We build cells that assemble small parts, lease them to factories and repair them at our own cost.
We need a SCARA arm with a vision camera, a suction tool and a vibrating feeder, so that the cells can pick loose parts.

1. Volume: 3,000 sets a year. Aim: 4,000 dollars each to make, without controller.
2. Reach 400 mm, and work as close as 160 mm to the first axis. Vertical stroke 150 mm; the tool turns 360° either way.
3. Carry 3 kg on the tool shaft and press down with 100 N.
4. Speeds: 600°/s at shoulder and elbow, 1,100 mm/s vertically, 2,600°/s at the tool.
5. Return to a taught point within 0.02 mm.
6. The suction tool lifts parts up to 20 g. Coming down 6 mm too far must harm nothing.
7. The camera finds parts both at the feeder and where they are assembled.
8. The feeder takes 0.5 kg of parts and shows them as outlines on at least 180 by 260 mm. The surface under them comes off without tools.
9. Our cells are fixed. The arm stands on a 100 mm riser: four M8 bolts on a 120 mm square, two 6 mm pins 120 mm apart, 14 mm behind the front bolts. The feeder stands on the cell's floor, on M6 bolts from below on a 120 mm square, whose centre is 399 mm ahead of the arm's square and 116 mm to the side.
10. Nothing rises more than 750 mm above the riser.
11. Customers' tools clamp on a hollow 16 h7 shaft, 25 mm free.
12. Our controller gives four 200 V servo outputs, 24 V, 5 V and RS-485 through one power and one signal cable. Customers need 15 wires and three air lines (6, 6 and 4 mm) on the arm.
13. With power off, nothing sinks. A fitter can free the tool shaft by hand.
14. Complete set: 27 kg at most.
15. Any motor or belt is changed with hand tools, the base staying bolted down.
16. The maker is a light machine builder that assembles by hand. Tooling money covers eight dedicated dies and moulds.

---

**What the arm has to survive**

Two cases size the arm. In the first it is stretched out and presses with 100 N, which tilts the shoulder bearing with 100 × 0.4 = 40 N m. In the second both joints run at 600°/s (10.5 rad/s) as the arm passes straight. The tool then sees 10.5² × 0.225 + 21² × 0.175 = 102 m/s², and a camera 94 mm further out about 143 m/s².

**Splitting 400 mm into two links**

I use 225 and 175 mm. Two links of 200 would reach a little closer in, but 3 kg at 175 mm has a quarter less inertia about the elbow. With ±141° at the elbow, the inner reach is 142 mm.

The elbow motor sits on the forearm, over its own joint. In the base it would need a belt and another shaft. That would take 0.5 kg off at 0.225 m, or 0.025 kg m² of about 1.4, which isn't worth the parts.

**Shoulder and elbow without play**

A return within 0.02 mm at 400 mm is 0.05 mrad, so gears with backlash are out. Both joints use 50:1 strain wave units with built-in crossed roller bearings, sizes 20 and 17. At 600°/s the motors turn at 5,000 rpm, of 6,000 available.

- Shoulder: 200 W, 0.64 × 50 = 32 N m, taken as 24 after losses, with a 56 N m peak. Against 1.4 kg m² (estimated) it reaches full speed in 10.5 × 1.4 / 56 = 0.26 s.
- Elbow: 100 W, 12 N m rated, 34 N m peak, against about 0.3 kg m².

The shoulder motor stands shaft up under the reducer's grease, so it is ordered with a shaft oil seal. The elbow motor stands shaft down above its grease.

**One shaft that lifts and turns**

A separate screw beside the tool shaft would need a carriage and a rotary bearing, and would take the 100 N off centre. A hollow 16 mm ball screw spline does both jobs on one axis, and its end is the shaft that customers' tools need.

- Lift: a 100 W motor drives the ball nut through a 32 to 40 tooth belt. With a lead of 16 mm the shaft moves 12.8 mm a motor turn, so 1,100 mm/s needs 5,160 rpm. The force is 0.32 × 1.25 × 2π / 0.016 = 157 N, taken as 130 N after losses.
- Roll: a third strain wave unit would work, but the price aim rules it out. Belts give 10.9:1 in two stages. One stage from 18 teeth would need a 187 mm wheel in a forearm 132 mm wide. At the 9 N m peak the last belt pulls 9 / 0.0344 = 262 N, of 300 allowed for 15 mm width.

The screw isn't self-locking. With 3 kg, shaft and tool (34 N), a braked ball nut leaves 34 × 0.016 / 2π = 0.09 N m trying to turn the spline nut, and the shaft would screw itself down. So both motors have 0.32 N m spring-applied brakes, and one button frees both.

**Castings where the volume pays for dies**

Milled from solid, the base alone would start as a 12 kg block. At 3,000 a year and this price, the base, inner arm, forearm frame and nut housing are die cast in A380, and the cover is moulded in ABS. With an extrusion die for the camera's upright, that makes six tools. Most other pieces that the shop makes come from sheet, plate and bar.

Casting shapes these pieces. The base's hollow leaves through the rear, which a 3 mm connector plate closes. The inner arm is open below, with 4.5 mm walls, a 6.5 mm roof and ribs. A closed box would be stiffer in twist but can't leave a simple die. Reducer seats and pilots are bored afterwards. C45 flanges carry the shoulder and elbow motors, and steel plates the other two.

**A camera that travels, a tool that gives**

A camera over the feeder couldn't see the assembly point, so it rides ahead of the forearm's nose with a ring light. Its aluminium bracket has two struts against rocking.

The 7 mm cup holds 38 mm² × 0.06 MPa = 2.3 N. Its stem slides in a bronze bush and gives 9 mm under less than 5 N.

**Moving parts toward the arm**

The cell fixes the feeder's place, and only about half of the lit window lies within 400 mm of the shoulder. A single coil could only make the platform hop. Four voice coils at the corners, acting through rubber buffers, can also rock it and walk parts inward. Four springs of 1.8 N/mm carry it.

The backlight shines through a 4 mm tray of diffusing red polycarbonate. Acrylic would be easier to cut, but it cracks at screw holes 5 mm from the edge of a shaken plate. Two thumb wheels release the tray with its rim.

**Cables over the joints**

Hollow joints would hide the cables but need dearer reducers. A 790 mm conduit arches from the base to the elbow's axis instead, with swivelling ends. It carries motor, resolver and brake circuits, the 15 user wires and the air lines. Inline plugs in the base part the arm from the controller cables. The vacuum hose runs from the user panel down through the tool shaft.

**Building and repairing it**

The shoulder drive drops into the base from above; arm, forearm, elbow drive, spline nut and roll drive follow. Shaft, ball nut, deck, lift motor, belt and brake are built on the bench as one unit, which drops onto two hollow dowels. Panel, cover, rear plate, camera, tool and feeder come last. Repairs run backwards, with the base still bolted down. The lift brake has to come off for its belt.

**Check against the brief**

- Cost: not costed; parts and hand assembly must be priced at 3,000 sets a year before release. Castings, belts and the outside conduit serve it.
- Reach, stroke, turn: met in front of the base and away from the tray; 400 and 142 mm, 150 mm, ±360°. Behind, the base and the conduit are in the way.
- 3 kg and 100 N: the lift's force is met, 130 N. The open inner arm may twist about 1.8 mrad under 100 N with the elbow square, an estimate to be tested. The reducers' bearings have yet to be checked against their catalogue limits, at the shoulder for the 40 N m of tilt.
- Speeds: met by motor speed, 5,700 rpm of 6,000 at most, when the shaft lifts and turns at once. The ball nut then turns at 4,560 rpm, and the reducers' inputs reach 5,000; their makers must confirm both. Heating at the customers' duty is to be tested.
- Return within 0.02 mm: to be tested.
- Suction: lifting 20 g is met, 2.3 N against 0.2 N of weight, given 0.06 MPa of vacuum. The set doesn't make it; whether the cell can supply it must be asked. Sideways at full speed 20 g pulls 0.02 × 102 = 2 N, but a friction of 0.5 holds only 0.5 × (2.3 − 0.2) = 1 N, so such moves must be slower; how much is to be tested. Overtravel met, 9 mm.
- Camera at both places: it gets there by riding on the arm; sharpness at both heights is to be tested.
- Feeder: lit area met, 200 by 294 mm; tool-free tray met. The springs are set for 0.5 kg; feeding is to be tested.
- Cell, tool shaft and controller: met, except that the controller can't drive the feeder; bolts and pins sit 120 mm apart, the pins 14 mm behind the front bolts, the feeder 399 mm ahead and 116 mm aside, and the 16 h7 shaft has 30 mm free.
- User lines: missed while camera and tool are fitted. All 15 wires and three air lines reach the panel, but camera and light take eight wires and the only socket, and the tool takes the 4 mm line. Camera and light need their own cable and socket, and the tool its own hose; room in conduit and panel has to be checked.
- Height: met; the conduit is highest with the shoulder turned fully back, about 660 mm.
- Power off: met; each brake's 0.32 N m faces at most 0.07 at its motor. Hand release is met only while the controller is on, since the button works through it. The lift brake must get a hand lever that works from outside the cover; room for it has to be found.
- Mass: within 27 kg so far; 14 kg arm, 1.1 kg camera set and tool, 9.3 kg feeder, 24.4 in all. That leaves 2.6 kg for the feeder's amplifier and the other changes, which have yet to be weighed.
- Repair: met by the order of assembly. Life isn't shown: for reducers, ball screw, belts and the conduit's cables it has to be worked out at the customers' duty.
- Tooling: met, six of eight.

Weak spots I accept, unless a change is named:
- Parts on the far half of the window must be shaken inward.
- Over the tray only about 61 mm of stroke is free, so the controller must limit it. It must also keep nose and camera off base and conduit.
- The feeder's coils need a 48 V amplifier in the cell, which isn't part of the set. It must be added, and its price and mass counted. What feeds and commands it has to be worked out too, since both controller cables end in the arm.
- The stop bolts end a slow overrun, not a runaway at full speed. The stops must hold the loaded arm at full speed too, at the shoulder about 0.5 × 1.4 × 10.5² = 77 J plus what rotor and motor add; bolts and buffers have to be worked out and tested, and may cost some swing, but at the elbow no more than 6°, since working at 160 mm takes 135°.
- Some still cables under the panel bend slightly tighter than is usual. Their runs must be widened before release, unless the cable makers allow the bend.

None of these changes is in the model below yet. It can't be released until the stops hold, the lift brake has its lever, camera and tool leave the user lines free, the feeder has its amplifier, the tight cable bends are widened or allowed, and the set is priced.

design.py (build123d, millimetres) builds the pieces and their assembly, and ends with product, the parts list, where each made piece names the folder of its shop programs. Its other words: bodies: what moves as one, the first standing still; joins: how the copies of a body hold; joints: a tree, each at 0 in the pose drawn; stops: copies that meet at the end of a range; couples: gears, screws, belts and cables; springs: their two ends; order: each copy with the way it comes from, and how far; show: about six seconds of the product at work; stands: false if it is held, hung or bolted down; mounted: what a wall, door or bench holds; yearly: how many are made in a year; spec: the ratings, loads, sizes and flows of such a product; drives: what moves each axis; tools: tool points with their payload; unit: two parts of one bought reducer or screw; harnesses: wires and cables with their ends, holds and runs, cut to length. Part 1 of 4:

FILE: design.py
"""Four-axis SCARA robot, 400 reach and 3 kg, with camera, suction tool and vibrating feeder.

Each link points along its own -x from its joint, and its heights count from its own underside.
"""
import math
from dataclasses import dataclass, replace
from functools import cache

from build123d import *


# ---- Axes and pose
ARM_L, FORE_L, STROKE = 225, 175, 150
SHOULDER_RANGE, ELBOW_RANGE, ROLL_RANGE = 132, 141, 360
SHOULDER_POSE, ELBOW_POSE, QUILL_DROP = -46.5, 75.5, 42
MOUNT_Z = 100  # the cell's riser, which the foot bolts to, above the feeder's floor
ARM_Z, FORE_Z, QUILL_TIP_Z = 173.1, 220, 144.5

# ---- Standards
PITCH = {2.5: 0.45, 3: 0.5, 4: 0.7, 5: 0.8, 6: 1, 8: 1.25, 32: 1.5}
CLEAR = {3: 3.4, 4: 4.5, 6: 6.6, 8: 9}
CAP, BUTTON, SUNK, GRUB = "ISO4762", "ISO7380", "ISO10642", "ISO4026"
HEADS = {CAP: {3: (5.5, 3, 2.5), 4: (7, 4, 3), 8: (13, 8, 6)},  # head diameter, height, key
         BUTTON: {3: (5.7, 1.65, 2), 4: (7.6, 2.2, 2.5), 5: (9.5, 2.75, 3)},
         SUNK: {3: (6.72, 1.86, 2), 4: (8.96, 2.48, 2.5)},
         GRUB: {3: (3, 0, 1.5), 4: (4, 0, 2)}}
UP, DOWN, AHEAD, BACK, NEAR, FAR = (0, 0, 1), (0, 0, -1), (-1, 0, 0), (1, 0, 0), (0, -1, 0), (0, 1, 0)
LEAD_IN = 0.4  # chamfer on bores and spigots
EDGE_BREAK = 0.3  # chamfer on those edges of the large pieces that a hand meets; it is cut but not drawn
PILOT_PLAY = 0.01  # off the diameter of every spigot: h6 in an H6 seat
STOCK = 0.5  # on the machined faces of die castings


@dataclass(frozen=True)
class Holes:
    """Like holes that enter at the points `at`. A tapped hole's depth is that of its thread."""
    name: str
    d: float
    at: list
    depth: float
    way: tuple = DOWN
    tapped: bool = False
    blind: bool = False
    reamed: bool = False
    counterbore: tuple = ()
    countersink: float = 0

    @property
    def drill_d(self):
        return round(self.d - PITCH[self.d], 1) if self.tapped else self.d

    @property
    def drill_depth(self):
        return self.depth + (3 * PITCH[self.d] if self.tapped and self.blind else 0)


def polar(r, angle, about=(0, 0)):
    return about[0] + r * math.cos(math.radians(angle)), about[1] + r * math.sin(math.radians(angle))


def bolt_circle(d, count, start=0, about=(0, 0)):
    return [polar(d / 2, start + 360 * k / count, about) for k in range(count)]


def both(*points):
    """Each point and its mirror image across the centre line."""
    return [(p[0], side * p[1], *p[2:]) for p in points for side in (1, -1)]


def corners(x, y):
    return both((x, y), (-x, y))


def level(points, z):
    return [(x, y, z) for x, y in points]


def shifted(points, by):
    return [(x + by[0], y + by[1]) for x, y in points]


# ---- Servo motors and strain wave units
@dataclass(frozen=True)
class Motor:
    square: float
    diagonal: float
    length: float
    flange: float
    pilot: float
    pilot_h: float
    bolts: float
    bolt_count: int
    shaft: float
    shaft_l: float
    key: tuple  # DIN 6885: width, length, depth in the shaft, depth in the hub
    end_thread: int
    brake: float = 0  # what a built-in brake takes of the length


@dataclass(frozen=True)
class Reducer:
    d: float
    h: float
    spline_d: float
    spline_h: float
    mesh_d: float
    inner_bolts: float
    inner_start: float
    outer_bolts: float
    outer_angles: tuple
    hub: float

    @property
    def inner_holes(self):
        return bolt_circle(self.inner_bolts, SPLINE_HOLES, self.inner_start)

    @property
    def outer_holes(self):
        return [p for angle in self.outer_angles for p in bolt_circle(self.outer_bolts, 4, angle)]


MOTOR_200 = Motor(60, 78, 85, 7, 50, 3, 70, 4, 11, 30, (4, 18, 2.5, 1.8), 4)
MOTOR_100 = Motor(40, 54, 78, 5, 30, 2.5, 46, 2, 8, 25, (3, 16, 1.8, 1.4), 3)  # servo makers key this shaft 3 x 3
MOTOR_BRAKE_L, MOTOR_BRAKE_DISC = 24, (28, 14, 16)  # the disc's diameter, and its faces behind the magnets
MOTOR_100_BRAKED = replace(MOTOR_100, length=MOTOR_100.length + MOTOR_BRAKE_L, brake=MOTOR_BRAKE_L)
SHAFT_STEP, KEY_START, END_GAP = 5.5, 7.5, 0.2
END_WASHER, SHOULDER_END_WASHER = (3.2, 10, 2), (4.3, 15, 3)  # each spans a hub's bore and clamps the hub to the shaft's step: bore, diameter, thickness
POWER_SOCKET_Z, RESOLVER_SOCKET_Z, BRAKE_SOCKET_Z = 18, 6, 27  # from the motor's rear end; a brake puts the power socket further from it
MOTOR_SOCKETS = ((10, 10, 9.2), (16.4, 5.7, 4.7), (6.4, 5.7, 4.7))  # Mini-Fit Jr. 2 x 2, JST PA 7 and JST PA 2: width, height, depth
SIZE_20 = Reducer(90, 29, 70, 8.5, 50.4, 62, 11.25, 84, (0, 30, 45, 60), 21)
SIZE_17 = Reducer(80, 26.5, 60, 7.5, 43.2, 54, 0, 74, (30, 45, 60), 18)
SPLINE_HOLES, BRIM_T, RING_STEP, SEAL_CORD = 16, 3, 1, 1

# ---- Base
BASE_H, BASE_FRONT, BASE_REAR, BASE_W, BASE_NOSE_R, SHOULDER_D = 163.6, 45, 135, 100, 44.5, 109
BASE_CHEEK = (7, 5, 53)  # centre and radius of the arc between nose and side
FLARE = [(120, 10.5), (128, 9), (136, 6), (145, 2), (152, 0.3), (158, 0), (166, 0)]  # height, inset
FLARE_TAIL = (40, 0, 47)
FOOT_W, FOOT_T, FOOT_PITCH, SPOT_D, RELIEF_W, RELIEF_H = 140, 8, 120, 18, 90, 0.5
FOOT_BOLTS_X = (BASE_REAR - 45 - FOOT_PITCH, BASE_REAR - 45, BASE_REAR - 30)
SPOT_Z, FOOT_BLEND = FOOT_T - 0.5, 1  # a fuller blend would leave the casting porous there
DOWEL_X, DOWEL_D, DOWEL_SLOT = BASE_REAR - 151, 6, 2
BASE_WALL, BASE_FLOOR, BASE_ROOF, BASE_CORNER, BASE_NOSE_WALL = 6, 3.5, 5, 7, 4.5
BASE_DRAFT, CORE_DRAFT = 0.7, 0.75
MOTOR_WAY_D, MOTOR_WAY_H, CONDUIT_X, CONDUIT_THREAD = 79, 19, 106, 32
FLANGE_T, FLANGE_SPIGOT, FLANGE_SEAT, FLANGE_BOSS_D, PILOT_H = 8.4, 3, 11.4, 76, 2
FLANGE_BOLTS = bolt_circle(98, 6)
MOTOR_SEAL, MOTOR_SEAL_GROOVE = (MOTOR_200.pilot, 1.5), (54, 1.15)  # O-ring round the motor's pilot; its recess's diameter and depth
TIE_T, TIE_RING_D, TIE_R, TIE_W, TIE_L, TIE_HEAD = 1.5, 40, 21.5, 10, 38, (16, 4)
TIE_LAND_D, TIE_LAND_Z = 48, BASE_H - BASE_ROOF + 0.2
SHOULDER_STOPS = both((57.5, 39))
STOP_BOLT_L, STOP_LEDGE = 16, (65.5, 31)  # a ledge under the roof closes round each stop bolt from its head to its tip: its rear end and inner side
LEDGE_POCKETS = (83, 103, 13)  # it is cored under the flange: diameters, depth
LEDGE_PIN = (4.4, 39.3, 8.9, 39)  # and from the rear at half its depth, where a prised bolt doesn't bear: diameter, y, depth, end
EARTH_RIB, EARTH_RIB_AT = (120, 7.6, 0.5), (-39, 28)  # the casting's earth screw goes into a rib on its wall: rear end, width, draft; y and z
PLATE_T, PLATE_BOTTOM = 3, 0.8
PLATE_SCREWS = [(y, z) for y in (45.8, -45.8) for z in (5, 158)]
GLANDS = [(-1, 75), (6, 34)]  # power, signal
GLAND_THREAD, POWER_CABLE_D, SIGNAL_CABLE_D = 25, 13, 9
BASE_AIR = [(-32, 133), (-32, 110), (-10, 133)]  # black 6, white 6, black 4
AIR_TUBES = (6, 6, 4)
AIR_THREAD, AIR_OUT, AIR_IN = {6: 14, 4: 12}, {6: 21, 4: 19}, 10
BASE_DSUB = (24, 122)
BASE_EARTH, LEG_EARTH, EARTH_D, TERMINAL_T, TOOTHED_T = (-28, 50), (0, 105), 4, 0.8, 0.5
DSUB_PITCH, DSUB_REAR, DSUB_CUT = 33.3, (27.5, 10.7), (28.8, 11.4)  # IEC 60807-3, shell A: screws, rear shell, panel cut-out
BRACKET_T, BRACKET_Y, BRACKET_FLANGE, BRACKET_L, BRACKET_Z = 1.5, 41.5, 16.5, 92, (18, 98)
BRACKET_SCREWS = [(32, 60), (32, 92)]
BOARD_SIZE, BOARD_AT, STANDOFF_H = (76, 70, 1.6), (84, 58), 8
BOARD_HOLES, BOARD_HOLE_D = corners(34, 31), 3.2

# ---- Inner arm
ARM_H, ARM_SHOULDER_R, ARM_ELBOW_R, ARM_DRAFT = 38, 49.5, 44.8, 1.2
ARM_SIDE = (46.5, 40.5)  # half widths of the straight sides, at shoulder and elbow
ARM_WALL, ARM_ROOF, ARM_RIB, ARM_RECESS = 4.5, 6.5, 3.5, (82, 4.5)
SHOULDER_SEAT = BASE_H + FLANGE_SEAT + SIZE_20.h - ARM_Z
ARM_STOP_R, ARM_STOP_SPARE = 70, 23
ARM_STOPS = [polar(ARM_STOP_R, 180 + a) for a in (0, ARM_STOP_SPARE, -ARM_STOP_SPARE)]
ELBOW = (-ARM_L, 0)
ELBOW_STOPS = shifted(both((47, 19)), ELBOW)
CORNER_BOSSES, CORNER_BOSS = shifted(both((36, 29.5)), ELBOW), (16, 12, 2.5)  # under the roof, between hub and walls: width, centres, height
SEAT_PILOT_H, DIAPHRAGM_GAP = 5, 1
ZERO_MARK_D, ZERO_MARK_X, ZERO_MARK_H = 4, ARM_SHOULDER_R + 0.8, 5  # the notch by which the shoulder is zeroed

# ---- Forearm: plan as tangent arcs (centre x, centre y, radius), from the tail to the nose
QUILL_AT = (-FORE_L, 0)
FORE_W, FORE_NOSE, FORE_TAIL, FORE_H = 132, 50, 46, 174.3
FORE_ARCS = [(FORE_TAIL - 27, 19, 27), (-41, FORE_W / 2 - 100, 100), (-74, FORE_W / 2 - 200, 200)]
COVER_WALL, SKIRT_Z, SKIRT_TOP, SKIRT_DRAFT, LEDGE, COVER_DRAFT = 2.5, 2, 36, 2.5, 5.5, 3
SLOPE_FOOT, SLOPE_ANGLE, BROW_R, CROWN_R = (-218, 61), 50, 20, 10
TOWER = [(25.8, 70), (22, 184), (21.5, 184), (21.3, 195)]  # radius, height
SCOOPS = [(-140, 46, 100), (30, 32, 50)]  # screw x, y and the way the scoop opens
SCOOP_Z, SCOOP_R, SCOOP_DRAFT, SCOOP_EDGE_R, TOWER_BLEND = 39, 6.5, 2.5, 2, 3
SCOOP_ROOT_R, SCOOP_SPLAY = COVER_WALL / 2, 3  # inside, each scoop blends into the wall, and its flanks splay by so many walls
COVER_SCREWS = both(*[s[:2] for s in SCOOPS])
WINDOW_X, WINDOW_W, WINDOW_R = (-100, 25.5), 54, (14, 26)
PANEL_SCREWS = both((-101, 28), (11, 29))
FRAME_GAP, FRAME_UNDER, FRAME_FLOOR, FRAME_H, FRAME_WALL = 3, 1, 5, 33, 5.7
ELBOW_BOSS_D, ELBOW_FACE, ELBOW_FLOOR, ELBOW_WAY_D, ELBOW_WELL_D = 68, -9.5, -3.5, 44, 61
ELBOW_SEAT = FORE_Z + ELBOW_FACE - SIZE_17.h - ARM_Z
ELBOW_FLANGE_T, ELBOW_KEEPERS, HEAD_RELIEF = 10, bolt_circle(SIZE_17.inner_bolts, 2, -45), (8, 3.6)
ELBOW_FLANGE_BOLTS = [p for k, p in enumerate(SIZE_17.inner_holes) if k % 4 != 2]  # all but those under the motor's corners
LUG_X, LUG_W, LUG_H, KEEL_W = -58, 12, 8, 20
LUG_CORE_D, LUG_CORES_X, LUG_CORE_Z = 5.4, (-54.2, -39.8), -2  # cored from inside, so that it is solid where the stop bolts strike
SIDE_THREADS = shifted(both((58, 48), (78, 48)), QUILL_AT)
NOSE_THREADS = shifted(both((-35, 10)), QUILL_AT)
USER_THREAD_H = 8
HOUSING_R, HOUSING_FLAT, HOUSING_TAIL, HOUSING_WALL = 41, 30.5, (55, 18, 10), 2.5
HOUSING_STEPS, HOUSING_NECK_R = (-8.5, -18, -31.5), 21.5
HOUSING_POINTER = (6, 11, 0.4)  # a raised vee over the quill's flat at zero roll: width, length, height
HOUSING_SCREWS, HOUSING_SEAT = [(0, 36), (0, -36), (57, 0)], -5

# ---- Ball screw spline 16 x 16 with flanged support rings
QUILL_D, QUILL_BORE, QUILL_L, QUILL_FREE, LEAD = 16, 11, 330, 30, 16
COLLAR_D, COLLAR_H, COLLAR_SCREW_R, COLLAR_SEAT, SLIT = 30, 10, 11.5, 3.5, 1.2
OVER_UP, OVER_DOWN = 6.5, 9.3
RAISED_TIP = QUILL_TIP_Z - FORE_Z
SPLINE_NUT_Z, SPLINE_NUT_L, SPLINE_NUT_D = RAISED_TIP + QUILL_FREE + COLLAR_H + OVER_UP, 50, 36
SCREW_NUT_TOP, SCREW_NUT_L, SCREW_NUT_D = RAISED_TIP + QUILL_L - COLLAR_H - STROKE - OVER_DOWN, 40, 32
SPLINE_FACE, SCREW_FACE = SPLINE_NUT_Z + SPLINE_NUT_L, SCREW_NUT_TOP - SCREW_NUT_L
RING_D, RING_H, RING_FLANGE_D, RING_FLANGE_T = 48, 21, 64, 6
SPLINE_SEAT, SCREW_SEAT = 6.7, SCREW_FACE + 10
RING_BOLTS = bolt_circle(56, 6)
SPLINE_NUT_BOLTS, SCREW_NUT_BOLTS = bolt_circle(30, 6), bolt_circle(25, 6)

# ---- GT3 belts of 3 mm pitch, good for 20 N of working pull on each mm of width
BELT_PITCH, BELT_BACK, BELT_LAND = 3, 0.8, 0.38
TOOTH_H, TOOTH_R, GROOVE_PLAY, TIP_R = 1.14, 0.85, 0.02, 0.25
BELT_LEAD = 0.8  # chamfer on the end of a pulley over which its belt goes on


def pitch_r(teeth):
    return teeth * BELT_PITCH / (2 * math.pi)


@dataclass(frozen=True)
class Stage:
    """A belt from a large pulley at `at`, turned by `turn`, to a small one that lies toward `way`."""
    large: int
    small: int
    teeth: int
    width: float
    z: float
    at: tuple
    way: float
    turn: float = 0

    @property
    def centres(self):
        step, c = pitch_r(self.large) - pitch_r(self.small), self.teeth
        for _ in range(20):
            lean = math.asin(step / c)
            c = (BELT_PITCH * (self.teeth - (self.large + self.small) / 2) / 2 - step * lean) / math.cos(lean)
        return c

    @property
    def lean(self):
        return math.asin((pitch_r(self.large) - pitch_r(self.small)) / self.centres)

    @property
    def small_at(self):
        return polar(self.centres, self.way, self.at)

    @property
    def first_tooth(self):
        return (math.radians(90 + self.way - self.turn) - self.lean) * pitch_r(self.large) % BELT_PITCH

    @property
    def small_turn(self):
        rolled = (self.centres * math.cos(self.lean) - self.first_tooth) / pitch_r(self.small)
        return (self.way + 90 + math.degrees(rolled - self.lean)) % (360 / self.small)


LIFT = Stage(40, 32, 106, 9, 40.5, QUILL_AT, 15)
ROLL_OUT = Stage(72, 22, 97, 15, 26, QUILL_AT, -10.5)  # 262 N at the roll's peak torque
ROLL_IN = Stage(60, 18, 72, 9, 12, ROLL_OUT.small_at, -16, ROLL_OUT.small_turn)
IDLER_AT = ROLL_OUT.small_at
LIFT_PULLEY_Z, ROLL_PULLEY_Z, IDLER_PULLEY_Z = (35, SCREW_FACE + PILOT_H), (18, 34), (6, 17)
PULLEY_WAY_D, IDLER_DIMPLE = 17, (12, 8, 2)  # the floor's dimple under the idler's end screw: width, centres, depth
LIFT_FACE, ROLL_FACE, MOTOR_PLATE_T, TENSION, BELT_SLACK = 52, 31, 4, 3, 4
LIFT_SLOTS = [(-37, -13), (-37, 6), (8, -25.8)]  # in the deck, under which the lift drive hangs
ROLL_SLOTS, ROLL_REST = [(-9, -24.6), (9, -24.6), (15, 24.6)], (-2, 24.6)  # with the plain fourth post the roll drive stands by itself
BRAKE_D, BRAKE_H, BRAKE_EAR_T, BRAKE_SPACER = 39, 14, 3, 15
BRAKE_BOLTS = bolt_circle(48, 2, LIFT.way)
DECK_Z, DECK_T, DECK_WAY_D = 51, 8, 42
DECK_LAND, DECK_LAND_AT = (80, 45, 8), (94, 17.5)  # milled under the deck for the lift motor's plate: length, width, corner radius
DECK_POSTS, POST_D = both((-157, 39.5), (-107, 48.5)), 8
DOWEL_POSTS, DOWEL_POST_D, DECK_DOWEL = DECK_POSTS[1:3], 9, (4.3, 6, 8)  # hollow dowels put the ball nut on the spline nut's axis: bore, diameter, length
DOWEL_SUNK = DECK_DOWEL[2] / 2
DECK_DOWEL_SLOT = 0.6  # centres of the deck's rear seat, a slot that points at the round one and takes up the scatter of their distance
IDLER_BEARING, IDLER_SEAT_D = (8, 16, 5), 15.985  # 688, pressed into an N7 seat
IDLER_BEARINGS_Z, IDLER_COLLAR, IDLER_HUB_D, IDLER_KEY_L = (39, 54), (13, 2), 10, 25
IDLER_BODY_D, IDLER_FLANGE_D, IDLER_FLANGE_T, IDLER_LIP = 22, 42, 5, 1
IDLER_SLOTS = both((0, 16.5))
IDLER_WASHER, IDLER_RECESS = (4.3, 15, 1.5), (16, 1.8)  # it clamps both pulleys against the shaft's collar; its recess's diameter and depth
CIRCLIP_GROOVE = (16.8, 1.1)  # DIN 472, bore 16
CIRCLIP = (1.65, 0.95, 5)  # a snap ring without lugs, clear of the turning inner ring and washer: width, thickness, gap

# ---- User panel
WINDOW_LIP = 2
PANEL_TOP = FORE_H - COVER_WALL - WINDOW_LIP
PANEL_AIR, LAMP_AT, BUTTON_AT, PANEL_DSUB = [(-87, 12), (-87, -12), (-67, 1)], (-42, 8), (-67, 19), (-50, -17)
LAMP_THREAD, BUTTON_THREAD = 16, 12
LEG_X, LEG_W, LEG_Y, LEG_FOOT_Z, LEG_BEND_R = -20, 26, (23, 35, 50), 12, 2
LEG_FOOT_HOLES, LEG_TOP_HOLES = [(x, 44.5) for x in (-5.5, 5.5)], [(x, 30) for x in (-5.5, 5.5)]

# ---- Camera set, from the quill's axis
CAMERA_X, CAMERA_W, CAMERA_H, CAMERA_Z = -94, 29, 42, 23
LENS_D, LENS_L, NECK_D, NECK_L = 42, 67, 26, 12
LIGHT_D, LIGHT_BORE, LIGHT_H = 68, 44, 10
YOKE_T, YOKE_W, YOKE_GAP, YOKE_END, YOKE_TONGUE = 6, 114, 84, 83, 28
YOKE_EDGE_HOLES = (-15, 2, 19, 36)
UPRIGHT_X, UPRIGHT_W, UPRIGHT_T, UPRIGHT_WEB, UPRIGHT_GROOVE, UPRIGHT_Z = -57, 56, 10, 6, 44, (-53, 117)
BLOCK_T, BLOCK_Z, SHIM_T, UPRIGHT_SPARE_Z = 10, (16, 77), 2.5, 3
CAMERA_BOLTS = [(10, 8), (-10, 8), (0, 32)]  # across, above the camera's front
HEIGHT_SLOT_Y, HEIGHT_SLOT_L, HEIGHT_SCREWS_Z, BLOCK_SCREWS_Z = 21, 40, (-14, 14), (-20, 20)
STRUT_T, STRUT_BENDS, STRUT_FOOT, STRUT_EYE, STRUT_EYE_R = 3, (16, 88), (-21, 13, -7.5), (-54, 103), 11
CLAMP_Z, CLAMP_T, HOLDER_T = -35, 8, 6
CLAMP_PLAY = 1  # all round the lens, which its mount alone locates; three set screws steady it where it stands
LENS_SCREW_L, LENS_TIP = 6, (2, 1, 0.9)  # their nylon tips: diameter, length outside and inside the screw
LIGHT_BOLTS = [polar(29, a) for a in (25, -25)]
BRIDGE_Z, BRIDGE_H, BRIDGE_T = 110, 10, 1.5

# ---- Suction tool, from the quill's tip
HUB_D, HUB_H, HUB_GRIP, HUB_SCREW_R, HUB_SEAT, HUB_TURN = 48, 24, 9, 14, 6, -20  # grip on the quill
ADAPTER_FLANGE, ADAPTER_CONE, ADAPTER_END, AIR_WAY = (30, 11), (22, 12), -48, 2
STEM_D, STEM_L, STEM_COLLAR, BARB = 5, 20, (7, 9, 12), (4, 4)  # the collar's diameter, top and bottom under the cone
BARB_NECK, ADAPTER_SPIGOT_D = (3.4, 2), QUILL_D - PILOT_PLAY
PLUNGE, STEM_SHANK, STEM_PLAY = STEM_COLLAR[1], 20, 0.04  # the stem gives way until its collar seats on the bush; its close fit is its seal
STEM_THROAT, STEM_EDGE = (3, 7), 0.2  # the air way widens round the pin: diameter, depth
BUSH_D, BUSH_L, BUSH_LAND, BUSH_PRESS, BUSH_TAIL_D = 9, 30, 10, 0.03, 8.7  # the stem's bronze guide, pressed in by its land
STEM_PIN, STEM_PIN_Z, STEM_PIN_OUT = (2, 6), 17, 3.8  # an m6 dowel in the stem, shut in by the cone, runs in the bush's slot: it turns the stem and keeps it in
STEM_SPRING_D, STEM_SPRING_WIRE, STEM_SPRING_COILS, STEM_SPRING_L, STEM_SPRING_FREE = 4.6, 0.4, 12, 17, 24  # 2 N, 4.7 N pushed home
GUIDE_BORE, GUIDE_HEAD, GUIDE_L, GUIDE_R, GUIDE_PRESS = 7, (13, 1.5), 10, 2.5, 0.08  # a bell mouth keeps the hose off the quill's edge
CUP_D, CUP_H = 7, 9

# ---- Feeder, about the middle of its floor
FEEDER_AT, FEEDER_W, FEEDER_L, FEEDER_H = (-369, 116), 174, 398, 75
SIDE_T, END_T, FLOOR_T, BEAM, BEAM_Y = 8, 3, 6, (70, 15), 160
TOP_W, TOP_T, SIDE_SCREW_Y, SIDE_SCREW_Z = 220, 10, 135, 16
CARRIER_Z, CARRIER_T, TRAY_T, RIM_T, BAR_T, BAR_H, BAR_GAP = 97, 5, 4, 6, 10, 17, (110, 11)
RIM_WINDOW, RIM_WINDOW_Y, RIM_STEP = (200, 294), -10, (157, 3)
BACKLIGHT_SIZE, BACKLIGHT_PLAY, BACKLIGHT_LEAD = (208, 306, 5), 0.3, (0, 100)  # edge-lit, shining under the whole of the rim's window
TOP_WINDOW = (140, 260)  # under the backlight
COIL_X, COIL_Y, COIL_D, COIL_H, SHAKE = 58, 177, 36, 40, 2.5
BUFFER_D, BUFFER_H, BUFFER_STUD, BUFFER_NUT = 15, 15, 10, 4  # rubber between each coil rod and the carrier, so that the tray can rock
SPRING_D, SPRING_WIRE, SPRING_COILS, SPRING_SAG = 20, 1.6, 6, 2.9  # 1.8 N/mm each; the coils stand midway under 0.5 kg of parts
STUD_Y, STUD_HEAD, STUD_L, WHEEL_D, WHEEL_H = 179.5, (16, 5), 18, 40, 6  # the far stud ends flush with its wheel, clear of the deck as the platform hops
WHEEL_NECK, WHEEL_GROOVE, WHEEL_FLOAT, CLIP_WAY_D = (10, 8), (9.6, 1.1), 0.3, 18  # a DIN 471 ring hangs each wheel in the carrier
TRAY_PIN, TRAY_PIN_AT = (2.4, 4, 8), (85, 147)  # the tray lies down one way round only
TRAY_SEAT = (6.5, 2)  # flat seats for the rim screws' heads, since a cone would craze the tray: diameter, depth
FEEDER_SOCKET_Z, FEEDER_SOCKET_THREAD = 45, 16
INSIDE_W, INSIDE_L, TRAY_L = FEEDER_W - 2 * SIDE_T, FEEDER_L - 2 * END_T, FEEDER_L - 2 * BAR_T - 1
COILS, COIL_Z = corners(COIL_X, COIL_Y), FLOOR_T + BEAM[1]
SPRING_L = CARRIER_Z - COIL_Z - COIL_H
SIDE_X, END_SCREWS_Z, TOP_SCREWS_Y = (FEEDER_W - SIDE_T) / 2, (17, 68), (-175, 175)
RIM_SCREWS = [(x, RIM_WINDOW_Y + y) for x in (105, -105) for y in (-87, 0, 87)]
BAR_SCREW_X, STUDS, BACKLIGHT_BOLTS = 88, both((0, STUD_Y)), shifted(corners(50, RIM_WINDOW[1] / 2 + 3), (0, RIM_WINDOW_Y))
BACKLIGHT_Z = TOP_T - BACKLIGHT_SIZE[2]


# ---- Sketches and features that many pieces share
def profile(*points):
    """A half section (radius, height), to revolve about z."""
    with BuildSketch(Plane.XZ) as sketch:
        Polygon(*points, align=None)
    return sketch.sketch


def ring(inner_d, outer_d, start, end):
    return profile((inner_d / 2, start), (outer_d / 2, start), (outer_d / 2, end), (inner_d / 2, end))


def outline(*points, r=0):
    """A polygon, its corners rounded by r."""
    turning = sum(a[0] * b[1] - a[1] * b[0] for a, b in zip(points, points[1:] + points[:1]))
    with BuildSketch() as sketch:
        Polygon(*(points if turning > 0 else points[::-1]), align=None)
        if r:
            fillet(sketch.vertices(), r)
    return sketch.sketch


def symmetric(*points, r=0):
    """A polygon from its half on +y."""
    return outline(*points, *[(x, -y) for x, y in points[::-1] if y], r=r)


def discs(d, points=((0, 0),)):
    with BuildSketch() as sketch:
        with Locations(*points):
            Circle(d / 2)
    return sketch.sketch


def slots(w, centres, points=((0, 0),), angle=0):
    with BuildSketch() as sketch:
        with Locations(*points):
            SlotCenterToCenter(centres, w, rotation=angle)
    return sketch.sketch


def oblong(x, y, r=0, at=(0, 0)):
    with BuildSketch() as sketch:
        with Locations(at):
            RectangleRounded(x, y, r) if r else Rectangle(x, y)
    return sketch.sketch


def hexagon(flats):
    with BuildSketch() as sketch:
        RegularPolygon(flats / 2, 6, major_radius=False)
    return sketch.sketch


def tangent_arcs(arcs, inset=0):
    """Arcs (centre x, centre y, radius), anticlockwise, joined by their tangents."""
    def normal(a, b):
        return math.degrees(math.atan2(b[1] - a[1], b[0] - a[0]) - math.acos((a[2] - b[2]) / math.dist(a[:2], b[:2])))

    with BuildSketch() as sketch:
        with BuildLine():
            for before, arc, after in zip(arcs[-1:] + arcs, arcs, arcs[1:] + arcs[:1]):
                start, end, r = normal(before, arc), normal(arc, after), arc[2] - inset
                ThreePointArc(polar(r, start, arc), polar(r, start + (end - start) % 360 / 2, arc), polar(r, end, arc))
                Line(polar(r, end, arc), polar(after[2] - inset, end, after))
        make_face()
    return sketch.sketch


def pad(sketch, start, end, draft=0, mode=Mode.ADD, on=Plane.XY):
    """Extrudes a sketch from one height to another; with draft it narrows toward the end."""
    solid = extrude(sketch, abs(end - start), dir=UP, taper=draft, mode=Mode.PRIVATE)
    add((solid if end > start else solid.mirror(Plane.XY)).moved(on.location * Pos(0, 0, start)), mode=mode)


def pocket(sketch, start, end, draft=0, on=Plane.XY):
    pad(sketch, start, end, draft, Mode.SUBTRACT, on)


def bore(d, mouth, end, at=(0, 0)):
    """A seat with its lead-in at the mouth."""
    r, step = d / 2, math.copysign(LEAD_IN, end - mouth)
    cutter = revolve(profile((0, mouth), (r + LEAD_IN, mouth), (r, mouth + step), (r, end), (0, end)), mode=Mode.PRIVATE)
    add(cutter.moved(Pos(*at)), mode=Mode.SUBTRACT)


def drill(*groups):
    """Cuts holes with their counterbores, countersinks and drill points."""
    for holes in groups:
        r, core, deep = holes.d / 2, holes.drill_d / 2, holes.drill_depth
        mouth, end = [(r, 0)], [(0, holes.depth)]
        if holes.counterbore:
            wide, sunk = holes.counterbore
            mouth = [(wide / 2, 0), (wide / 2, sunk), (r, sunk)]
        if holes.countersink:
            mouth = [(holes.countersink / 2, 0), (r, holes.countersink / 2 - r)]
        if holes.blind:
            end = [(core, holes.depth), (core, deep)] * holes.tapped + [(0, deep + 0.6 * core)]
        cutter = revolve(profile((0, 0), *mouth, (r, holes.depth), *end), mode=Mode.PRIVATE)
        with Locations(*[Plane(p, z_dir=holes.way).location for p in holes.at]):
            add(cutter, mode=Mode.SUBTRACT)


def rise(run, angle):
    return run * math.tan(math.radians(angle))


def sunk(d, name, at, depth, way=DOWN):
    return Holes(name, CLEAR[d], at, depth, way, countersink=HEADS[SUNK][d][0])


# ---- Base
BASE_TOP_HOLES = [
    Holes("flange screws", 4, level(FLANGE_BOLTS, BASE_H), 10, tapped=True, blind=True),
    Holes("stop bolts", 8, level(SHOULDER_STOPS, BASE_H), STOP_BOLT_L + 0.5, tapped=True),
    Holes("user threads", 4, level(both((BASE_REAR - 20, 40), (BASE_REAR - 40, 40)), BASE_H), 9, tapped=True)]
BASE_FOOT_HOLES = [
    Holes("M8 mounting bolts", CLEAR[8], level(both(*[(x, FOOT_PITCH / 2) for x in FOOT_BOLTS_X]), 0), FOOT_T + 1, UP),
    Holes("dowel 6 H7", DOWEL_D, [(DOWEL_X, -FOOT_PITCH / 2, 0)], FOOT_T + 1, UP, reamed=True)]
BASE_REAR_HOLES = Holes("plate screws", 4, [(BASE_REAR, y, z) for y, z in PLATE_SCREWS], 10, AHEAD, tapped=True, blind=True)
BASE_EARTH_HOLE = Holes("earth screw", EARTH_D, [(EARTH_RIB[0], *EARTH_RIB_AT)], 10, AHEAD, tapped=True, blind=True)


def base_plan(inset=0):
    """Round nose, cheeks, and sides that widen to the rear."""
    x, y, r = BASE_CHEEK
    return tangent_arcs([(BASE_REAR + 2, 0, BASE_W / 2), (x, -y, r), (0, 0, BASE_NOSE_R), (x, y, r)], inset)


def base_flare(wall=0):
    """The swelling that carries the shoulder."""
    arcs = [FLARE_TAIL, (0, 0, SHOULDER_D / 2)]
    return loft([tangent_arcs(arcs, inset + wall).moved(Pos(0, 0, z)) for z, inset in FLARE], mode=Mode.PRIVATE)


@cache
def base_room():
    """The hollow, which a slide leaves through the rear"""
    high = BASE_H - BASE_ROOF - BASE_FLOOR
    mouth = oblong(BASE_W - 2 * BASE_WALL, high, BASE_CORNER, (0, BASE_FLOOR + high / 2))
    with BuildPart() as room:
        pad(base_plan(BASE_NOSE_WALL), 0, BASE_H)
        add(base_flare(BASE_NOSE_WALL + 1))
        pad(mouth, BASE_REAR, -SHOULDER_D / 2, CORE_DRAFT, Mode.INTERSECT, Plane.YZ)
        (end, inner), (pin_d, pin_y, pin_deep, pin_end), (rib_end, rib_w, rib_draft) = STOP_LEDGE, LEDGE_PIN, EARTH_RIB
        for at in both((BASE_H, inner + STOP_BOLT_L)):
            pocket(oblong(2 * STOP_BOLT_L, 2 * STOP_BOLT_L, 2, at[::-1]), end, -SHOULDER_D / 2, -CORE_DRAFT, Plane.YZ)
        pad(discs(pin_d, [(side * pin_y, BASE_H - pin_deep) for side in (1, -1)]), end, pin_end, 1, on=Plane.YZ)
        pocket(slots(rib_w, rib_w, shifted([EARTH_RIB_AT], (-rib_w / 2, 0))), rib_end, -SHOULDER_D / 2, -rib_draft, Plane.YZ)
    return room.part


@cache
def base_form():
    """The outside as cast, parted on its centre plane; top and sole carry stock that slopes away from it."""
    half, wing = BASE_W / 2, FOOT_W / 2
    crown, top, sole = rise(wing + 1, BASE_DRAFT), BASE_H + 0.1, -0.3
    with BuildPart() as base:
        pad(base_plan(), 2, top + crown + 0.1)
        fillet(base.edges().group_by(Axis.Z)[-1], 4)
        pad(outline((-wing - 1, -3), (wing + 1, -3), (wing + 1, FOOT_T), (0, FOOT_T + crown), (-wing - 1, FOOT_T)), -SHOULDER_D, 2 * BASE_REAR, on=Plane.YZ)
        fillet(base.edges(Select.NEW), FOOT_BLEND)
        with BuildSketch(mode=Mode.PRIVATE) as foot:
            add(symmetric((BASE_REAR + 0.5, wing), (FOOT_BOLTS_X[0] - 7, wing), (0.6 - BASE_FRONT, half - 4), (-BASE_FRONT, 0)))
            fillet(foot.vertices().group_by(Axis.X)[-1], 16)
            fillet(foot.vertices().group_by(Axis.X)[2], 8)
        pad(foot.sketch, -FOOT_T, 2 * BASE_H, mode=Mode.INTERSECT)
        add(base_flare())
        pad(outline((0, sole - crown), (wing + 1, sole), (wing + 1, top), (0, top + crown), (-wing - 1, top), (-wing - 1, sole)),
            -SHOULDER_D, BASE_REAR, mode=Mode.INTERSECT, on=Plane.YZ)
        for side in (1, -1):
            pocket(bolt_seats(side), 0, 2, on=Plane((0, side * FOOT_PITCH / 2, SPOT_Z)).rotated((-side * BASE_DRAFT, 0, 0)))
    return base.part


def base_casting():
    with BuildPart() as base:
        add(base_form())
        add(base_room(), mode=Mode.SUBTRACT)
        add(base_top_cores(), mode=Mode.SUBTRACT)
    return base.part


def base_top_cores():
    inner, outer, deep = LEDGE_POCKETS
    with BuildSketch() as pockets:
        Circle(outer / 2)
        Circle(inner / 2, mode=Mode.SUBTRACT)
        Rectangle(outer, 2 * STOP_LEDGE[1] + 7, mode=Mode.SUBTRACT)
        with PolarLocations(0, len(FLANGE_BOLTS) // 2):
            Rectangle(SHOULDER_D, 8.5, mode=Mode.SUBTRACT)
        fillet(pockets.vertices(), 1.5)
    with BuildPart() as cores:
        pad(discs(MOTOR_WAY_D - 2 * STOCK), BASE_H + 2, BASE_H - MOTOR_WAY_H, 1.5)
        pad(slots(5.5, 19, both((0.5, 46.6))), BASE_H + 2, BASE_H - 19, 2)  # cores out the flare, under the flange
        pad(pockets.sketch, BASE_H + 2, BASE_H - deep, 1)
        pad(discs(3, FLANGE_BOLTS), BASE_H + 2, BASE_H - 4.5, 2)
        pad(discs(6.5, SHOULDER_STOPS), BASE_H + 2, BASE_H - 4.5, 2)
        pad(discs(CONDUIT_THREAD - STOCK, [(CONDUIT_X, 0)]), BASE_H + 2, BASE_H - BASE_ROOF - 2, 3)
    return cores.part


def bolt_seats(side):
    """Seats for the mounting bolts' washers, open to the foot's edge."""
    front, rear, last = FOOT_BOLTS_X
    with BuildSketch() as seats:
        for x, long in ((front, 0), ((rear + last) / 2, last - rear)):
            with Locations((x, side * SPOT_D / 2)):
                RectangleRounded(SPOT_D + long, 2 * SPOT_D, SPOT_D / 2 - 0.5)
    return seats.sketch


def make_base():
    with BuildPart() as base:
        add(base_casting())
        pad(oblong(4 * BASE_REAR, 2 * FOOT_W), 0, BASE_H, mode=Mode.INTERSECT)
        pocket(oblong(4 * BASE_REAR, RELIEF_W), 0, RELIEF_H)
        pocket(slots(DOWEL_D, DOWEL_SLOT, [(DOWEL_X, FOOT_PITCH / 2)], 90), 0, FOOT_T + 1)
        bore(MOTOR_WAY_D, BASE_H, BASE_H - MOTOR_WAY_H)
        pocket(discs(CONDUIT_THREAD + 0.3, [(CONDUIT_X, 0)]), BASE_H, TIE_LAND_Z)
        pocket(discs(TIE_LAND_D, [(CONDUIT_X, 0)]), TIE_LAND_Z, TIE_LAND_Z - 2)
        drill(*BASE_TOP_HOLES, *BASE_FOOT_HOLES, BASE_REAR_HOLES, BASE_EARTH_HOLE)
    return base.part


def make_connector_plate():
    """Drawn flat: x across the base, y up."""
    high = BASE_H - 0.6 - PLATE_BOTTOM
    with BuildPart() as plate:
        pad(oblong(BASE_W, high, 3, (0, PLATE_BOTTOM + high / 2)), 0, PLATE_T)
        pocket(discs(CLEAR[4], PLATE_SCREWS + BRACKET_SCREWS), 0, PLATE_T)
        pocket(discs(GLAND_THREAD + 0.3, GLANDS), 0, PLATE_T)
        pocket(discs(EARTH_D, [BASE_EARTH]), 0, PLATE_T)
        for at, tube in zip(BASE_AIR, AIR_TUBES):
            pocket(discs(AIR_THREAD[tube] + 0.3, [at]), 0, PLATE_T)
        pocket(dsub_cutout().moved(Pos(*BASE_DSUB) * Rot(0, 0, 90)), 0, PLATE_T)
    return plate.part


def dsub_cutout():
    with BuildSketch() as cutout:
        RectangleRounded(*DSUB_CUT, 2)
        SlotCenterToCenter(DSUB_PITCH, 3.2)
    return cutout.sketch


STANDOFF_D, CLINCH_D = 4.2, 5.4


def make_board_bracket():
    """An angle on the connector plate; the origin is on that plate's inner face"""
    t, low, high = BRACKET_T, *BRACKET_Z
    with BuildPart() as bracket:
        with BuildSketch(Plane.XY.offset(low)) as angle:
            add(outline((0, BRACKET_Y - BRACKET_FLANGE), (0, BRACKET_Y), (-BRACKET_L, BRACKET_Y), (-BRACKET_L, BRACKET_Y - t),
                        (-t, BRACKET_Y - t), (-t, BRACKET_Y - BRACKET_FLANGE)))
            fillet(angle.vertices().sort_by_distance((0, BRACKET_Y, 0))[0], 2 * t)
            fillet(angle.vertices().sort_by_distance((-t, BRACKET_Y - t, 0))[0], t)
        extrude(amount=high - low)
        pocket(discs(CLINCH_D, BRACKET_SCREWS), -t, 0, on=Plane.YZ)
        pocket(discs(STANDOFF_D, shifted(BOARD_HOLES, (BOARD_AT[0] - BASE_REAR, BOARD_AT[1]))), -BRACKET_Y, t - BRACKET_Y, on=Plane.XZ)
    return bracket.part


def make_tie_bracket():
    """Lies under a conduit fitting's nut; the wires are tied to its tongue, so that the swinging conduit pulls on no plug"""
    t, (head_w, head_h) = TIE_T, TIE_HEAD
    with BuildPart() as bracket:
        with BuildSketch(Plane.XZ) as tongue:
            add(outline((0, 0), (TIE_R + t, 0), (TIE_R + t, TIE_L), (TIE_R, TIE_L), (TIE_R, t), (0, t)))
            fillet(tongue.vertices().sort_by_distance((TIE_R + t, 0, 0))[0], 2 * t)
            fillet(tongue.vertices().sort_by_distance((TIE_R, t, 0))[0], t)
        extrude(amount=TIE_W / 2, both=True)
        pad(oblong(head_w, head_h, 1, (0, TIE_L - head_h / 2)), TIE_R, TIE_R + t, on=Plane.YZ)
        pad(discs(TIE_RING_D), 0, t)
        pocket(discs(CONDUIT_THREAD + 0.3), 0, t)
    return bracket.part


def make_resolver_board():
    with BuildPart() as board:
        pad(oblong(*BOARD_SIZE[:2]), 0, BOARD_SIZE[2])
        pocket(discs(BOARD_HOLE_D, BOARD_HOLES), 0, BOARD_SIZE[2])
    return board.part


def motor_bolts(motor, shaft_down=False):
    return bolt_circle(motor.bolts, motor.bolt_count, 45 if shaft_down else -45)


SHOULDER_FLANGE_HOLES = [
    Holes("screws into the base", CLEAR[4], level(FLANGE_BOLTS, FLANGE_T), FLANGE_T, counterbore=(7.5, 4.4)),
    Holes("screws into the reducer", CLEAR[3], level(SIZE_20.inner_holes, -FLANGE_SPIGOT), FLANGE_SPIGOT + FLANGE_SEAT, UP, counterbore=(6, 8)),
    Holes("motor screws", 4, level(motor_bolts(MOTOR_200), -FLANGE_SPIGOT), FLANGE_SEAT - 2.4, UP, tapped=True, blind=True)]
SHOULDER_FLANGE_SPIGOT_D = MOTOR_WAY_D - PILOT_PLAY


def make_shoulder_flange():
    spigot, rim, boss, top = SHOULDER_FLANGE_SPIGOT_D / 2, SHOULDER_D / 2, FLANGE_BOSS_D / 2, FLANGE_SEAT + PILOT_H
    with BuildPart() as flange:
        revolve(profile((0, -FLANGE_SPIGOT), (spigot - LEAD_IN, -FLANGE_SPIGOT), (spigot, LEAD_IN - FLANGE_SPIGOT), (spigot, 0), (rim, 0),
                        (rim, FLANGE_T - LEAD_IN), (rim - LEAD_IN, FLANGE_T), (boss, FLANGE_T), (boss, top), (0, top)))
        bore(SIZE_20.spline_d, top, FLANGE_SEAT)
        pocket(discs(MOTOR_SEAL_GROOVE[0]), -FLANGE_SPIGOT, MOTOR_SEAL_GROOVE[1] - FLANGE_SPIGOT)
        bore(MOTOR_200.pilot, MOTOR_SEAL_GROOVE[1] - FLANGE_SPIGOT, top)
        drill(*SHOULDER_FLANGE_HOLES)
    return flange.part


# ---- Inner arm
ARM_TOP_HOLES = [
    Holes("shoulder screws", CLEAR[3], level(SIZE_20.outer_holes, ARM_H), ARM_H - SHOULDER_SEAT, counterbore=(6.5, 3.4)),  # DIN 974-1
    Holes("push-out holes", 5, level(bolt_circle(SIZE_17.outer_bolts, 4, 0, ELBOW), ELBOW_SEAT), ELBOW_SEAT - ARM_RECESS[1]),
    Holes("elbow stop bolts", 8, level(ELBOW_STOPS, ARM_H), STOP_BOLT_L, tapped=True)]
ARM_ELBOW_HOLES = Holes("elbow screws", 3, level(shifted(SIZE_17.outer_holes, ELBOW), ARM_RECESS[1]), ELBOW_SEAT - ARM_RECESS[1], UP, tapped=True)
ARM_STOP_HOLES = Holes("shoulder stop bolt", 8, level(ARM_STOPS, 0), STOP_BOLT_L + 2, UP, tapped=True, blind=True)


def arm_pockets():
    """The underside between walls, keel, cross and diagonal ribs and stop bosses."""
    (middle, _), (x, y) = ARM_STOPS[0], ARM_STOPS[2]
    ribs = [((x, y), (middle, 0)), ((x, y), (x, ARM_SIDE[0])), ((x, y), (x / 2, y / 2)), ((x, y - 4), polar(40, 150, (x, y - 4)))]
    with BuildSketch() as pockets:
        add(symmetric((0, ARM_SIDE[0] - ARM_WALL), (-ARM_L, ARM_SIDE[1] - ARM_WALL)))
        Circle(ARM_SHOULDER_R - 0.5, mode=Mode.SUBTRACT)
        add(discs(2 * ARM_ELBOW_R - 2, [ELBOW]), mode=Mode.SUBTRACT)
        Rectangle(2 * ARM_L, ARM_RIB, mode=Mode.SUBTRACT)
        for side in (1, -1):
            for (x0, y0), (x1, y1) in ribs:
                SlotCenterPoint(((x0 + x1) / 2, side * (y0 + y1) / 2), (x1, side * y1), ARM_RIB, mode=Mode.SUBTRACT)
        add(discs(13, ARM_STOPS), mode=Mode.SUBTRACT)
        fillet(pockets.vertices(), 2.5)
    return pockets.sketch

@cache
def inner_arm_casting():
    with BuildSketch() as plan:
        Circle(ARM_SHOULDER_R)
        add(discs(2 * ARM_ELBOW_R, [ELBOW]))
        add(symmetric((0, ARM_SIDE[0]), (-ARM_L, ARM_SIDE[1])))
        fillet([v for v in plan.vertices() if abs(v.Y) > 1], 60)
    with BuildPart() as arm:
        pad(plan.sketch, 0, ARM_H, ARM_DRAFT)
        fillet(arm.edges().group_by(Axis.Z)[-1], 1.5)
        with BuildPart(mode=Mode.SUBTRACT) as hollows:
            for mouth in arm_pockets().faces():
                core = extrude(mouth, ARM_H - ARM_ROOF, dir=UP, mode=Mode.PRIVATE).solid()
                add(core.draft(core.faces().filter_by(Axis.Z, reverse=True), Plane.XY, ARM_DRAFT))
            fillet(hollows.edges().group_by(Axis.Z)[-1], 1)
        pad(slots(*CORNER_BOSS[:2], CORNER_BOSSES), ARM_H - ARM_ROOF + 1, ARM_H - ARM_ROOF - CORNER_BOSS[2], 3)
        pad(slots(15, 10, shifted(ELBOW_STOPS, (-5, 0))), ARM_H - ARM_ROOF + 1, ARM_H - STOP_BOLT_L, 3)
        pocket(discs(6.5, ELBOW_STOPS), ARM_H, ARM_H - STOP_BOLT_L + 3, 2.5)
        pocket(discs(SIZE_20.d + 2.8), 0, SHOULDER_SEAT - SEAT_PILOT_H, ARM_DRAFT)
        pocket(discs(SIZE_20.d - 2 * STOCK), SHOULDER_SEAT - SEAT_PILOT_H, SHOULDER_SEAT - STOCK, 3)
        pocket(discs(SIZE_20.spline_d + 2), SHOULDER_SEAT - STOCK, SHOULDER_SEAT + DIAPHRAGM_GAP, 10)
        pocket(discs(SIZE_17.d + 2.8, [ELBOW]), ARM_H, ELBOW_SEAT + SEAT_PILOT_H, ARM_DRAFT)
        pocket(discs(SIZE_17.d - 2 * STOCK, [ELBOW]), ELBOW_SEAT + SEAT_PILOT_H, ELBOW_SEAT + STOCK, 3)
        pocket(discs(SIZE_17.spline_d + 2, [ELBOW]), ELBOW_SEAT + STOCK, ELBOW_SEAT - DIAPHRAGM_GAP, 10)
        pocket(discs(ARM_RECESS[0], [ELBOW]), 0, ARM_RECESS[1], 5)
        pocket(discs(6.5, ARM_STOPS), 0, 30, 1.5)  # cored leads of the stop threads
    return arm.part


def make_inner_arm():
    with BuildPart() as arm:
        add(inner_arm_casting())
        bore(SIZE_20.d, SHOULDER_SEAT - SEAT_PILOT_H, SHOULDER_SEAT)
        bore(SIZE_17.d, ELBOW_SEAT + SEAT_PILOT_H, ELBOW_SEAT, ELBOW)
        pocket(discs(ZERO_MARK_D, [(ZERO_MARK_X, 0)]), 0, ZERO_MARK_H)
        drill(*ARM_TOP_HOLES, ARM_ELBOW_HOLES, ARM_STOP_HOLES)
    return arm.part


# ---- Forearm frame, cover and nut housing
LIFT_SCREWS, ROLL_POSTS = shifted(LIFT_SLOTS, LIFT.small_at), shifted(ROLL_SLOTS, ROLL_IN.small_at)
LEG_POSTS = both(*shifted(LEG_FOOT_HOLES, (LEG_X, 0)))
FRAME_POSTS = [
    Holes("deck posts", 4, level(DECK_POSTS, DECK_Z), 13.5, tapped=True, blind=True),
    Holes("cover bosses", 4, level(COVER_SCREWS, FRAME_H), 10, tapped=True, blind=True),
    Holes("roll plate posts", 4, level(ROLL_POSTS, ROLL_FACE - MOTOR_PLATE_T), 10, tapped=True, blind=True),
    Holes("leg bosses", 4, level(LEG_POSTS, LEG_FOOT_Z), LEG_FOOT_Z - FRAME_UNDER, tapped=True)]
POST_TOPS = [p for posts in FRAME_POSTS for p in posts.at] + level(shifted([ROLL_REST], ROLL_IN.small_at), ROLL_FACE - MOTOR_PLATE_T)
FRAME_UNDER_HOLES = [
    Holes("spline ring screws", 4, level(shifted(RING_BOLTS, QUILL_AT), 0), SPLINE_SEAT + STOCK, UP, tapped=True),
    Holes("housing screws", 4, level(shifted(HOUSING_SCREWS, QUILL_AT), 0), SPLINE_SEAT + STOCK, UP, tapped=True),
    Holes("user threads", 4, level(SIDE_THREADS + NOSE_THREADS, 0), USER_THREAD_H, UP, tapped=True),
    Holes("screws into the reducer", CLEAR[3], level(ELBOW_FLANGE_BOLTS + ELBOW_KEEPERS, ELBOW_FACE), ELBOW_FLOOR - ELBOW_FACE, UP)]
SIDE_PADS = both(((SIDE_THREADS[0][0] + SIDE_THREADS[2][0]) / 2, SIDE_THREADS[0][1]))


def forearm_plan(inset=0):
    return tangent_arcs(FORE_ARCS + [(*QUILL_AT, FORE_NOSE)] + [(x, -y, r) for x, y, r in FORE_ARCS[::-1]], inset)


def housing_plan(inset=0):
    return tangent_arcs([*both(HOUSING_TAIL)[::-1], (0, 0, HOUSING_R)], inset)


@cache
def forearm_frame_casting():
    wall_inset = FRAME_GAP + FRAME_WALL - rise(FRAME_H - FRAME_FLOOR, 1.5)
    with BuildPart() as frame:
        pad(forearm_plan(FRAME_GAP), FRAME_UNDER, FRAME_H - STOCK, SKIRT_DRAFT)
        with BuildPart(mode=Mode.SUBTRACT) as tray:
            pad(forearm_plan(wall_inset), FRAME_H, FRAME_FLOOR, 1.5)
            fillet(tray.edges().group_by(Axis.Z)[0], 1.5)
        for x, y, z in POST_TOPS:
            pad(discs(POST_D + 2 * rise(z + STOCK - FRAME_UNDER, 0.9), [(x, y)]), FRAME_UNDER, z + STOCK, 0.9)
        pad(discs(DOWEL_POST_D + 2 * rise(DECK_Z, 0.6), DOWEL_POSTS), FRAME_UNDER, DECK_Z + STOCK, 0.6)
        pad(slots(4, 5, both((SCOOPS[0][0], SCOOPS[0][1] + 2))), FRAME_FLOOR, FRAME_H - STOCK, 1)
        for x, y in DECK_POSTS:  # webs to the wall
            pad(slots(*((6.5, 4) if (x, y) in DOWEL_POSTS else (4, 6)), [(x, y + math.copysign(3, y))], 90), FRAME_FLOOR, FRAME_H - STOCK, 1)
        pad(discs(RING_FLANGE_D + 3, [QUILL_AT]), FRAME_FLOOR, SPLINE_SEAT + STOCK, 10)
        pad(discs(7, SIDE_THREADS), FRAME_FLOOR, USER_THREAD_H, 3)
        pad(slots(8, 3, shifted(NOSE_THREADS, (-1.5, 0))), FRAME_FLOOR, USER_THREAD_H, 3)
        with BuildSketch(mode=Mode.PRIVATE) as lands:  # nose land, keel and side pads under the floor
            add(housing_plan(-2).moved(Pos(*QUILL_AT)))
            add(oblong(FORE_L, KEEL_W, at=(-FORE_L / 2, 0)))
            add(slots(11, 20, SIDE_PADS))
        pad(lands.sketch, FRAME_UNDER, -STOCK)
        pad(discs(ELBOW_BOSS_D + 0.6), FRAME_UNDER, ELBOW_FACE - PILOT_H, 1.5)
        pad(oblong(26, LUG_W, 3, (LUG_X + 13, 0)), FRAME_UNDER, -LUG_H, 2)  # the elbow's stop lug
        pocket(discs(LUG_CORE_D, [(x, 0) for x in LUG_CORES_X]), FRAME_FLOOR, LUG_CORE_Z, 2.5)
        pocket(slots(*IDLER_DIMPLE[:2], [IDLER_AT]), FRAME_FLOOR, FRAME_FLOOR - IDLER_DIMPLE[2], 10)
        pocket(discs(ELBOW_WELL_D + 1.2), FRAME_FLOOR, ELBOW_FLOOR + STOCK, 3)
        pocket(discs(ELBOW_WAY_D - 2 * STOCK), ELBOW_FLOOR + STOCK, ELBOW_FACE - STOCK, 3)
        pocket(discs(SIZE_17.spline_d - 2 * STOCK), ELBOW_FACE - PILOT_H, ELBOW_FACE - STOCK, 5)
        pocket(discs(RING_D - 2 * STOCK, [QUILL_AT]), SPLINE_SEAT + STOCK, -STOCK, 3)
    return frame.part


def make_forearm_frame():
    with BuildPart() as frame:
        add(forearm_frame_casting())
        pocket(oblong(FORE_L, FORE_W, at=(LUG_X - 2 - FORE_L / 2, 0)), 0, -STOCK)
        for x, y, z in POST_TOPS:
            pocket(discs(POST_D + 0.2, [(x, y)]), z, z + STOCK)
        pocket(discs(DOWEL_POST_D + 0.2, DOWEL_POSTS), DECK_Z, DECK_Z + STOCK)
        for at in DOWEL_POSTS:
            bore(DECK_DOWEL[1], DECK_Z, DECK_Z - DOWEL_SUNK, at)
        pocket(discs(RING_FLANGE_D + 0.6, [QUILL_AT]), SPLINE_SEAT, FRAME_H)
        pocket(discs(ELBOW_WELL_D), ELBOW_FLOOR, 0)
        bore(RING_D, SPLINE_SEAT, -STOCK, QUILL_AT)
        bore(ELBOW_WAY_D, ELBOW_FLOOR, ELBOW_FACE - STOCK)
        bore(SIZE_17.spline_d, ELBOW_FACE - PILOT_H, ELBOW_FACE)
        drill(*FRAME_POSTS, *FRAME_UNDER_HOLES)
    return frame.part


def cover_form(wall):
    """The cover's outside, or with a wall the room in it."""
    slope = Plane((SLOPE_FOOT[0], 0, SLOPE_FOOT[1]), z_dir=(-rise(1, SLOPE_ANGLE), 0, 1)).offset(-wall)
    tower = TOWER if not wall else [(TOWER[0][0] - wall, TOWER[0][1] - 5), (TOWER[-1][0] - wall, TOWER[-1][1])]
    with BuildPart() as form:
        pad(forearm_plan(LEDGE + wall - rise(6, COVER_DRAFT)), SKIRT_TOP - 6, FORE_H - wall, COVER_DRAFT)
        split(bisect_by=slope, keep=Keep.BOTTOM)
        fillet(form.edges().group_by(Axis.Z)[-1].sort_by(Axis.X)[0], BROW_R - wall)
        roof = [edge for face in form.faces() if face.normal_at().Z > 0.3 for edge in face.edges()]
        fillet([edge for edge in roof if roof.count(edge) == 1], CROWN_R - wall)
        with BuildPart() as skirt:
            pad(forearm_plan(wall), SKIRT_Z, SKIRT_TOP - wall, SKIRT_DRAFT)
            fillet(skirt.edges().group_by(Axis.Z)[-1], 3 - wall)
        with Locations(QUILL_AT):
            add(revolve(profile((0, tower[0][1]), *tower, (0, tower[-1][1])), mode=Mode.PRIVATE).rotate(Axis.Z, 180))
        if not wall:
            fillet(form.edges().filter_by(GeomType.ELLIPSE).sort_by(SortBy.LENGTH)[-1], TOWER_BLEND)
        for x, y, way in SCOOPS:
            for side in (1, -1):
                radii = {z: SCOOP_R + wall + rise(z - SCOOP_Z, SCOOP_DRAFT) for z in (SCOOP_Z - wall, FORE_H / 2, FORE_H + 1)}
                loft([tangent_arcs([(0, 0, r), (*polar(30, side * way), r + SCOOP_SPLAY * wall)]).moved(Pos(x, side * y, z)) for z, r in radii.items()], mode=Mode.SUBTRACT)
                fillet([edge for edge in form.edges(Select.NEW) if edge.center().Z > SCOOP_Z + 1], SCOOP_ROOT_R if wall else SCOOP_EDGE_R)
    return form.part


def cover_window(lip=0):
    with BuildSketch() as window:
        add(oblong(WINDOW_X[1] - WINDOW_X[0] + 2 * lip, WINDOW_W + 2 * lip, at=(sum(WINDOW_X) / 2, 0)))
        fillet(window.vertices().group_by(Axis.X)[0], WINDOW_R[0] + lip)
        fillet(window.vertices().group_by(Axis.X)[-1], WINDOW_R[1] + lip)
    return window.sketch


def make_cover():
    with BuildPart() as cover:
        add(cover_form(0))
        add(cover_form(COVER_WALL), mode=Mode.SUBTRACT)
        pad(discs(POST_D + 1, COVER_SCREWS), SCOOP_Z - 1, FRAME_H, 1)
        pad(cover_window(1.6), FORE_H - COVER_WALL + 0.3, PANEL_TOP, 1)
        pad(discs(POST_D + 0.4, PANEL_SCREWS), FORE_H - COVER_WALL + 0.2, PANEL_TOP, 1)
        pocket(cover_window(), FORE_H + 1, PANEL_TOP, 1)
        pocket(discs(CLEAR[4] + 0.2, COVER_SCREWS), SCOOP_Z, FRAME_H, 1)
        pocket(discs(CLEAR[4] + 0.2, PANEL_SCREWS), FORE_H + 1, PANEL_TOP, 0.6)
    return cover.part


def housing_form(wall):
    skirt, cone, end = HOUSING_STEPS
    neck, far = HOUSING_NECK_R - wall, 2 * HOUSING_R
    with BuildSketch() as plan:
        add(housing_plan(wall))
        add(oblong(far, 2 * far, at=(wall - HOUSING_FLAT - far / 2, 0)), mode=Mode.SUBTRACT)
        fillet(plan.vertices().group_by(Axis.X)[0], 5 - wall)
    with BuildPart() as form:
        revolve(profile((0, 0), (far, 0), (far, skirt + wall), (HOUSING_R - 2 - wall, skirt + wall), (neck + 0.3, cone + wall),
                        (neck - 0.3, end + wall), (0, end + wall)))
        pad(plan.sketch, 0, end, 3, Mode.INTERSECT)
    return form.part


def make_nut_housing():
    end = HOUSING_STEPS[2]
    with BuildPart() as housing:
        add(housing_form(0))
        with BuildPart():  # the wedge that stiffens the tail
            pad(symmetric((49, 14), (18, 23), r=4), -4, -17, 4)
            split(bisect_by=Plane((49, 0, -10), z_dir=(-rise(1, 12), 0, 1)))
        with BuildPart():
            wide, long, high = HOUSING_POINTER
            pad(oblong(2 * (HOUSING_FLAT + high), 2 * wide), 0, -long, 3)
            pad(outline((-wide / 2, 0), (0, -long), (wide / 2, 0)), 0, -HOUSING_R, mode=Mode.INTERSECT, on=Plane.YZ)
        add(housing_form(HOUSING_WALL), mode=Mode.SUBTRACT)
        for x, y in HOUSING_SCREWS:
            way = math.degrees(math.atan2(y, x))
            with BuildPart():
                pad(slots(14.6, 20, [polar(10, way, (x, y))], way), -20, 0, 2)
                add(housing_form(1), mode=Mode.INTERSECT)
            pocket(slots(9.6, 20, [polar(10, way, (x, y))], way), -20, HOUSING_SEAT, 3)
        pocket(discs(CLEAR[4] + 0.3, HOUSING_SCREWS), 0, HOUSING_SEAT, 2)
        pocket(discs(COLLAR_D + 5), end + HOUSING_WALL, end, 4)
    return housing.part


# ---- Drives in the forearm
ELBOW_FLANGE_HOLES = [
    Holes("screws into the reducer", CLEAR[3], level(ELBOW_FLANGE_BOLTS, ELBOW_FLANGE_T), ELBOW_FLANGE_T),
    Holes("motor screws", 4, level(motor_bolts(MOTOR_100, shaft_down=True), ELBOW_FLANGE_T), 6.1, tapped=True, blind=True)]
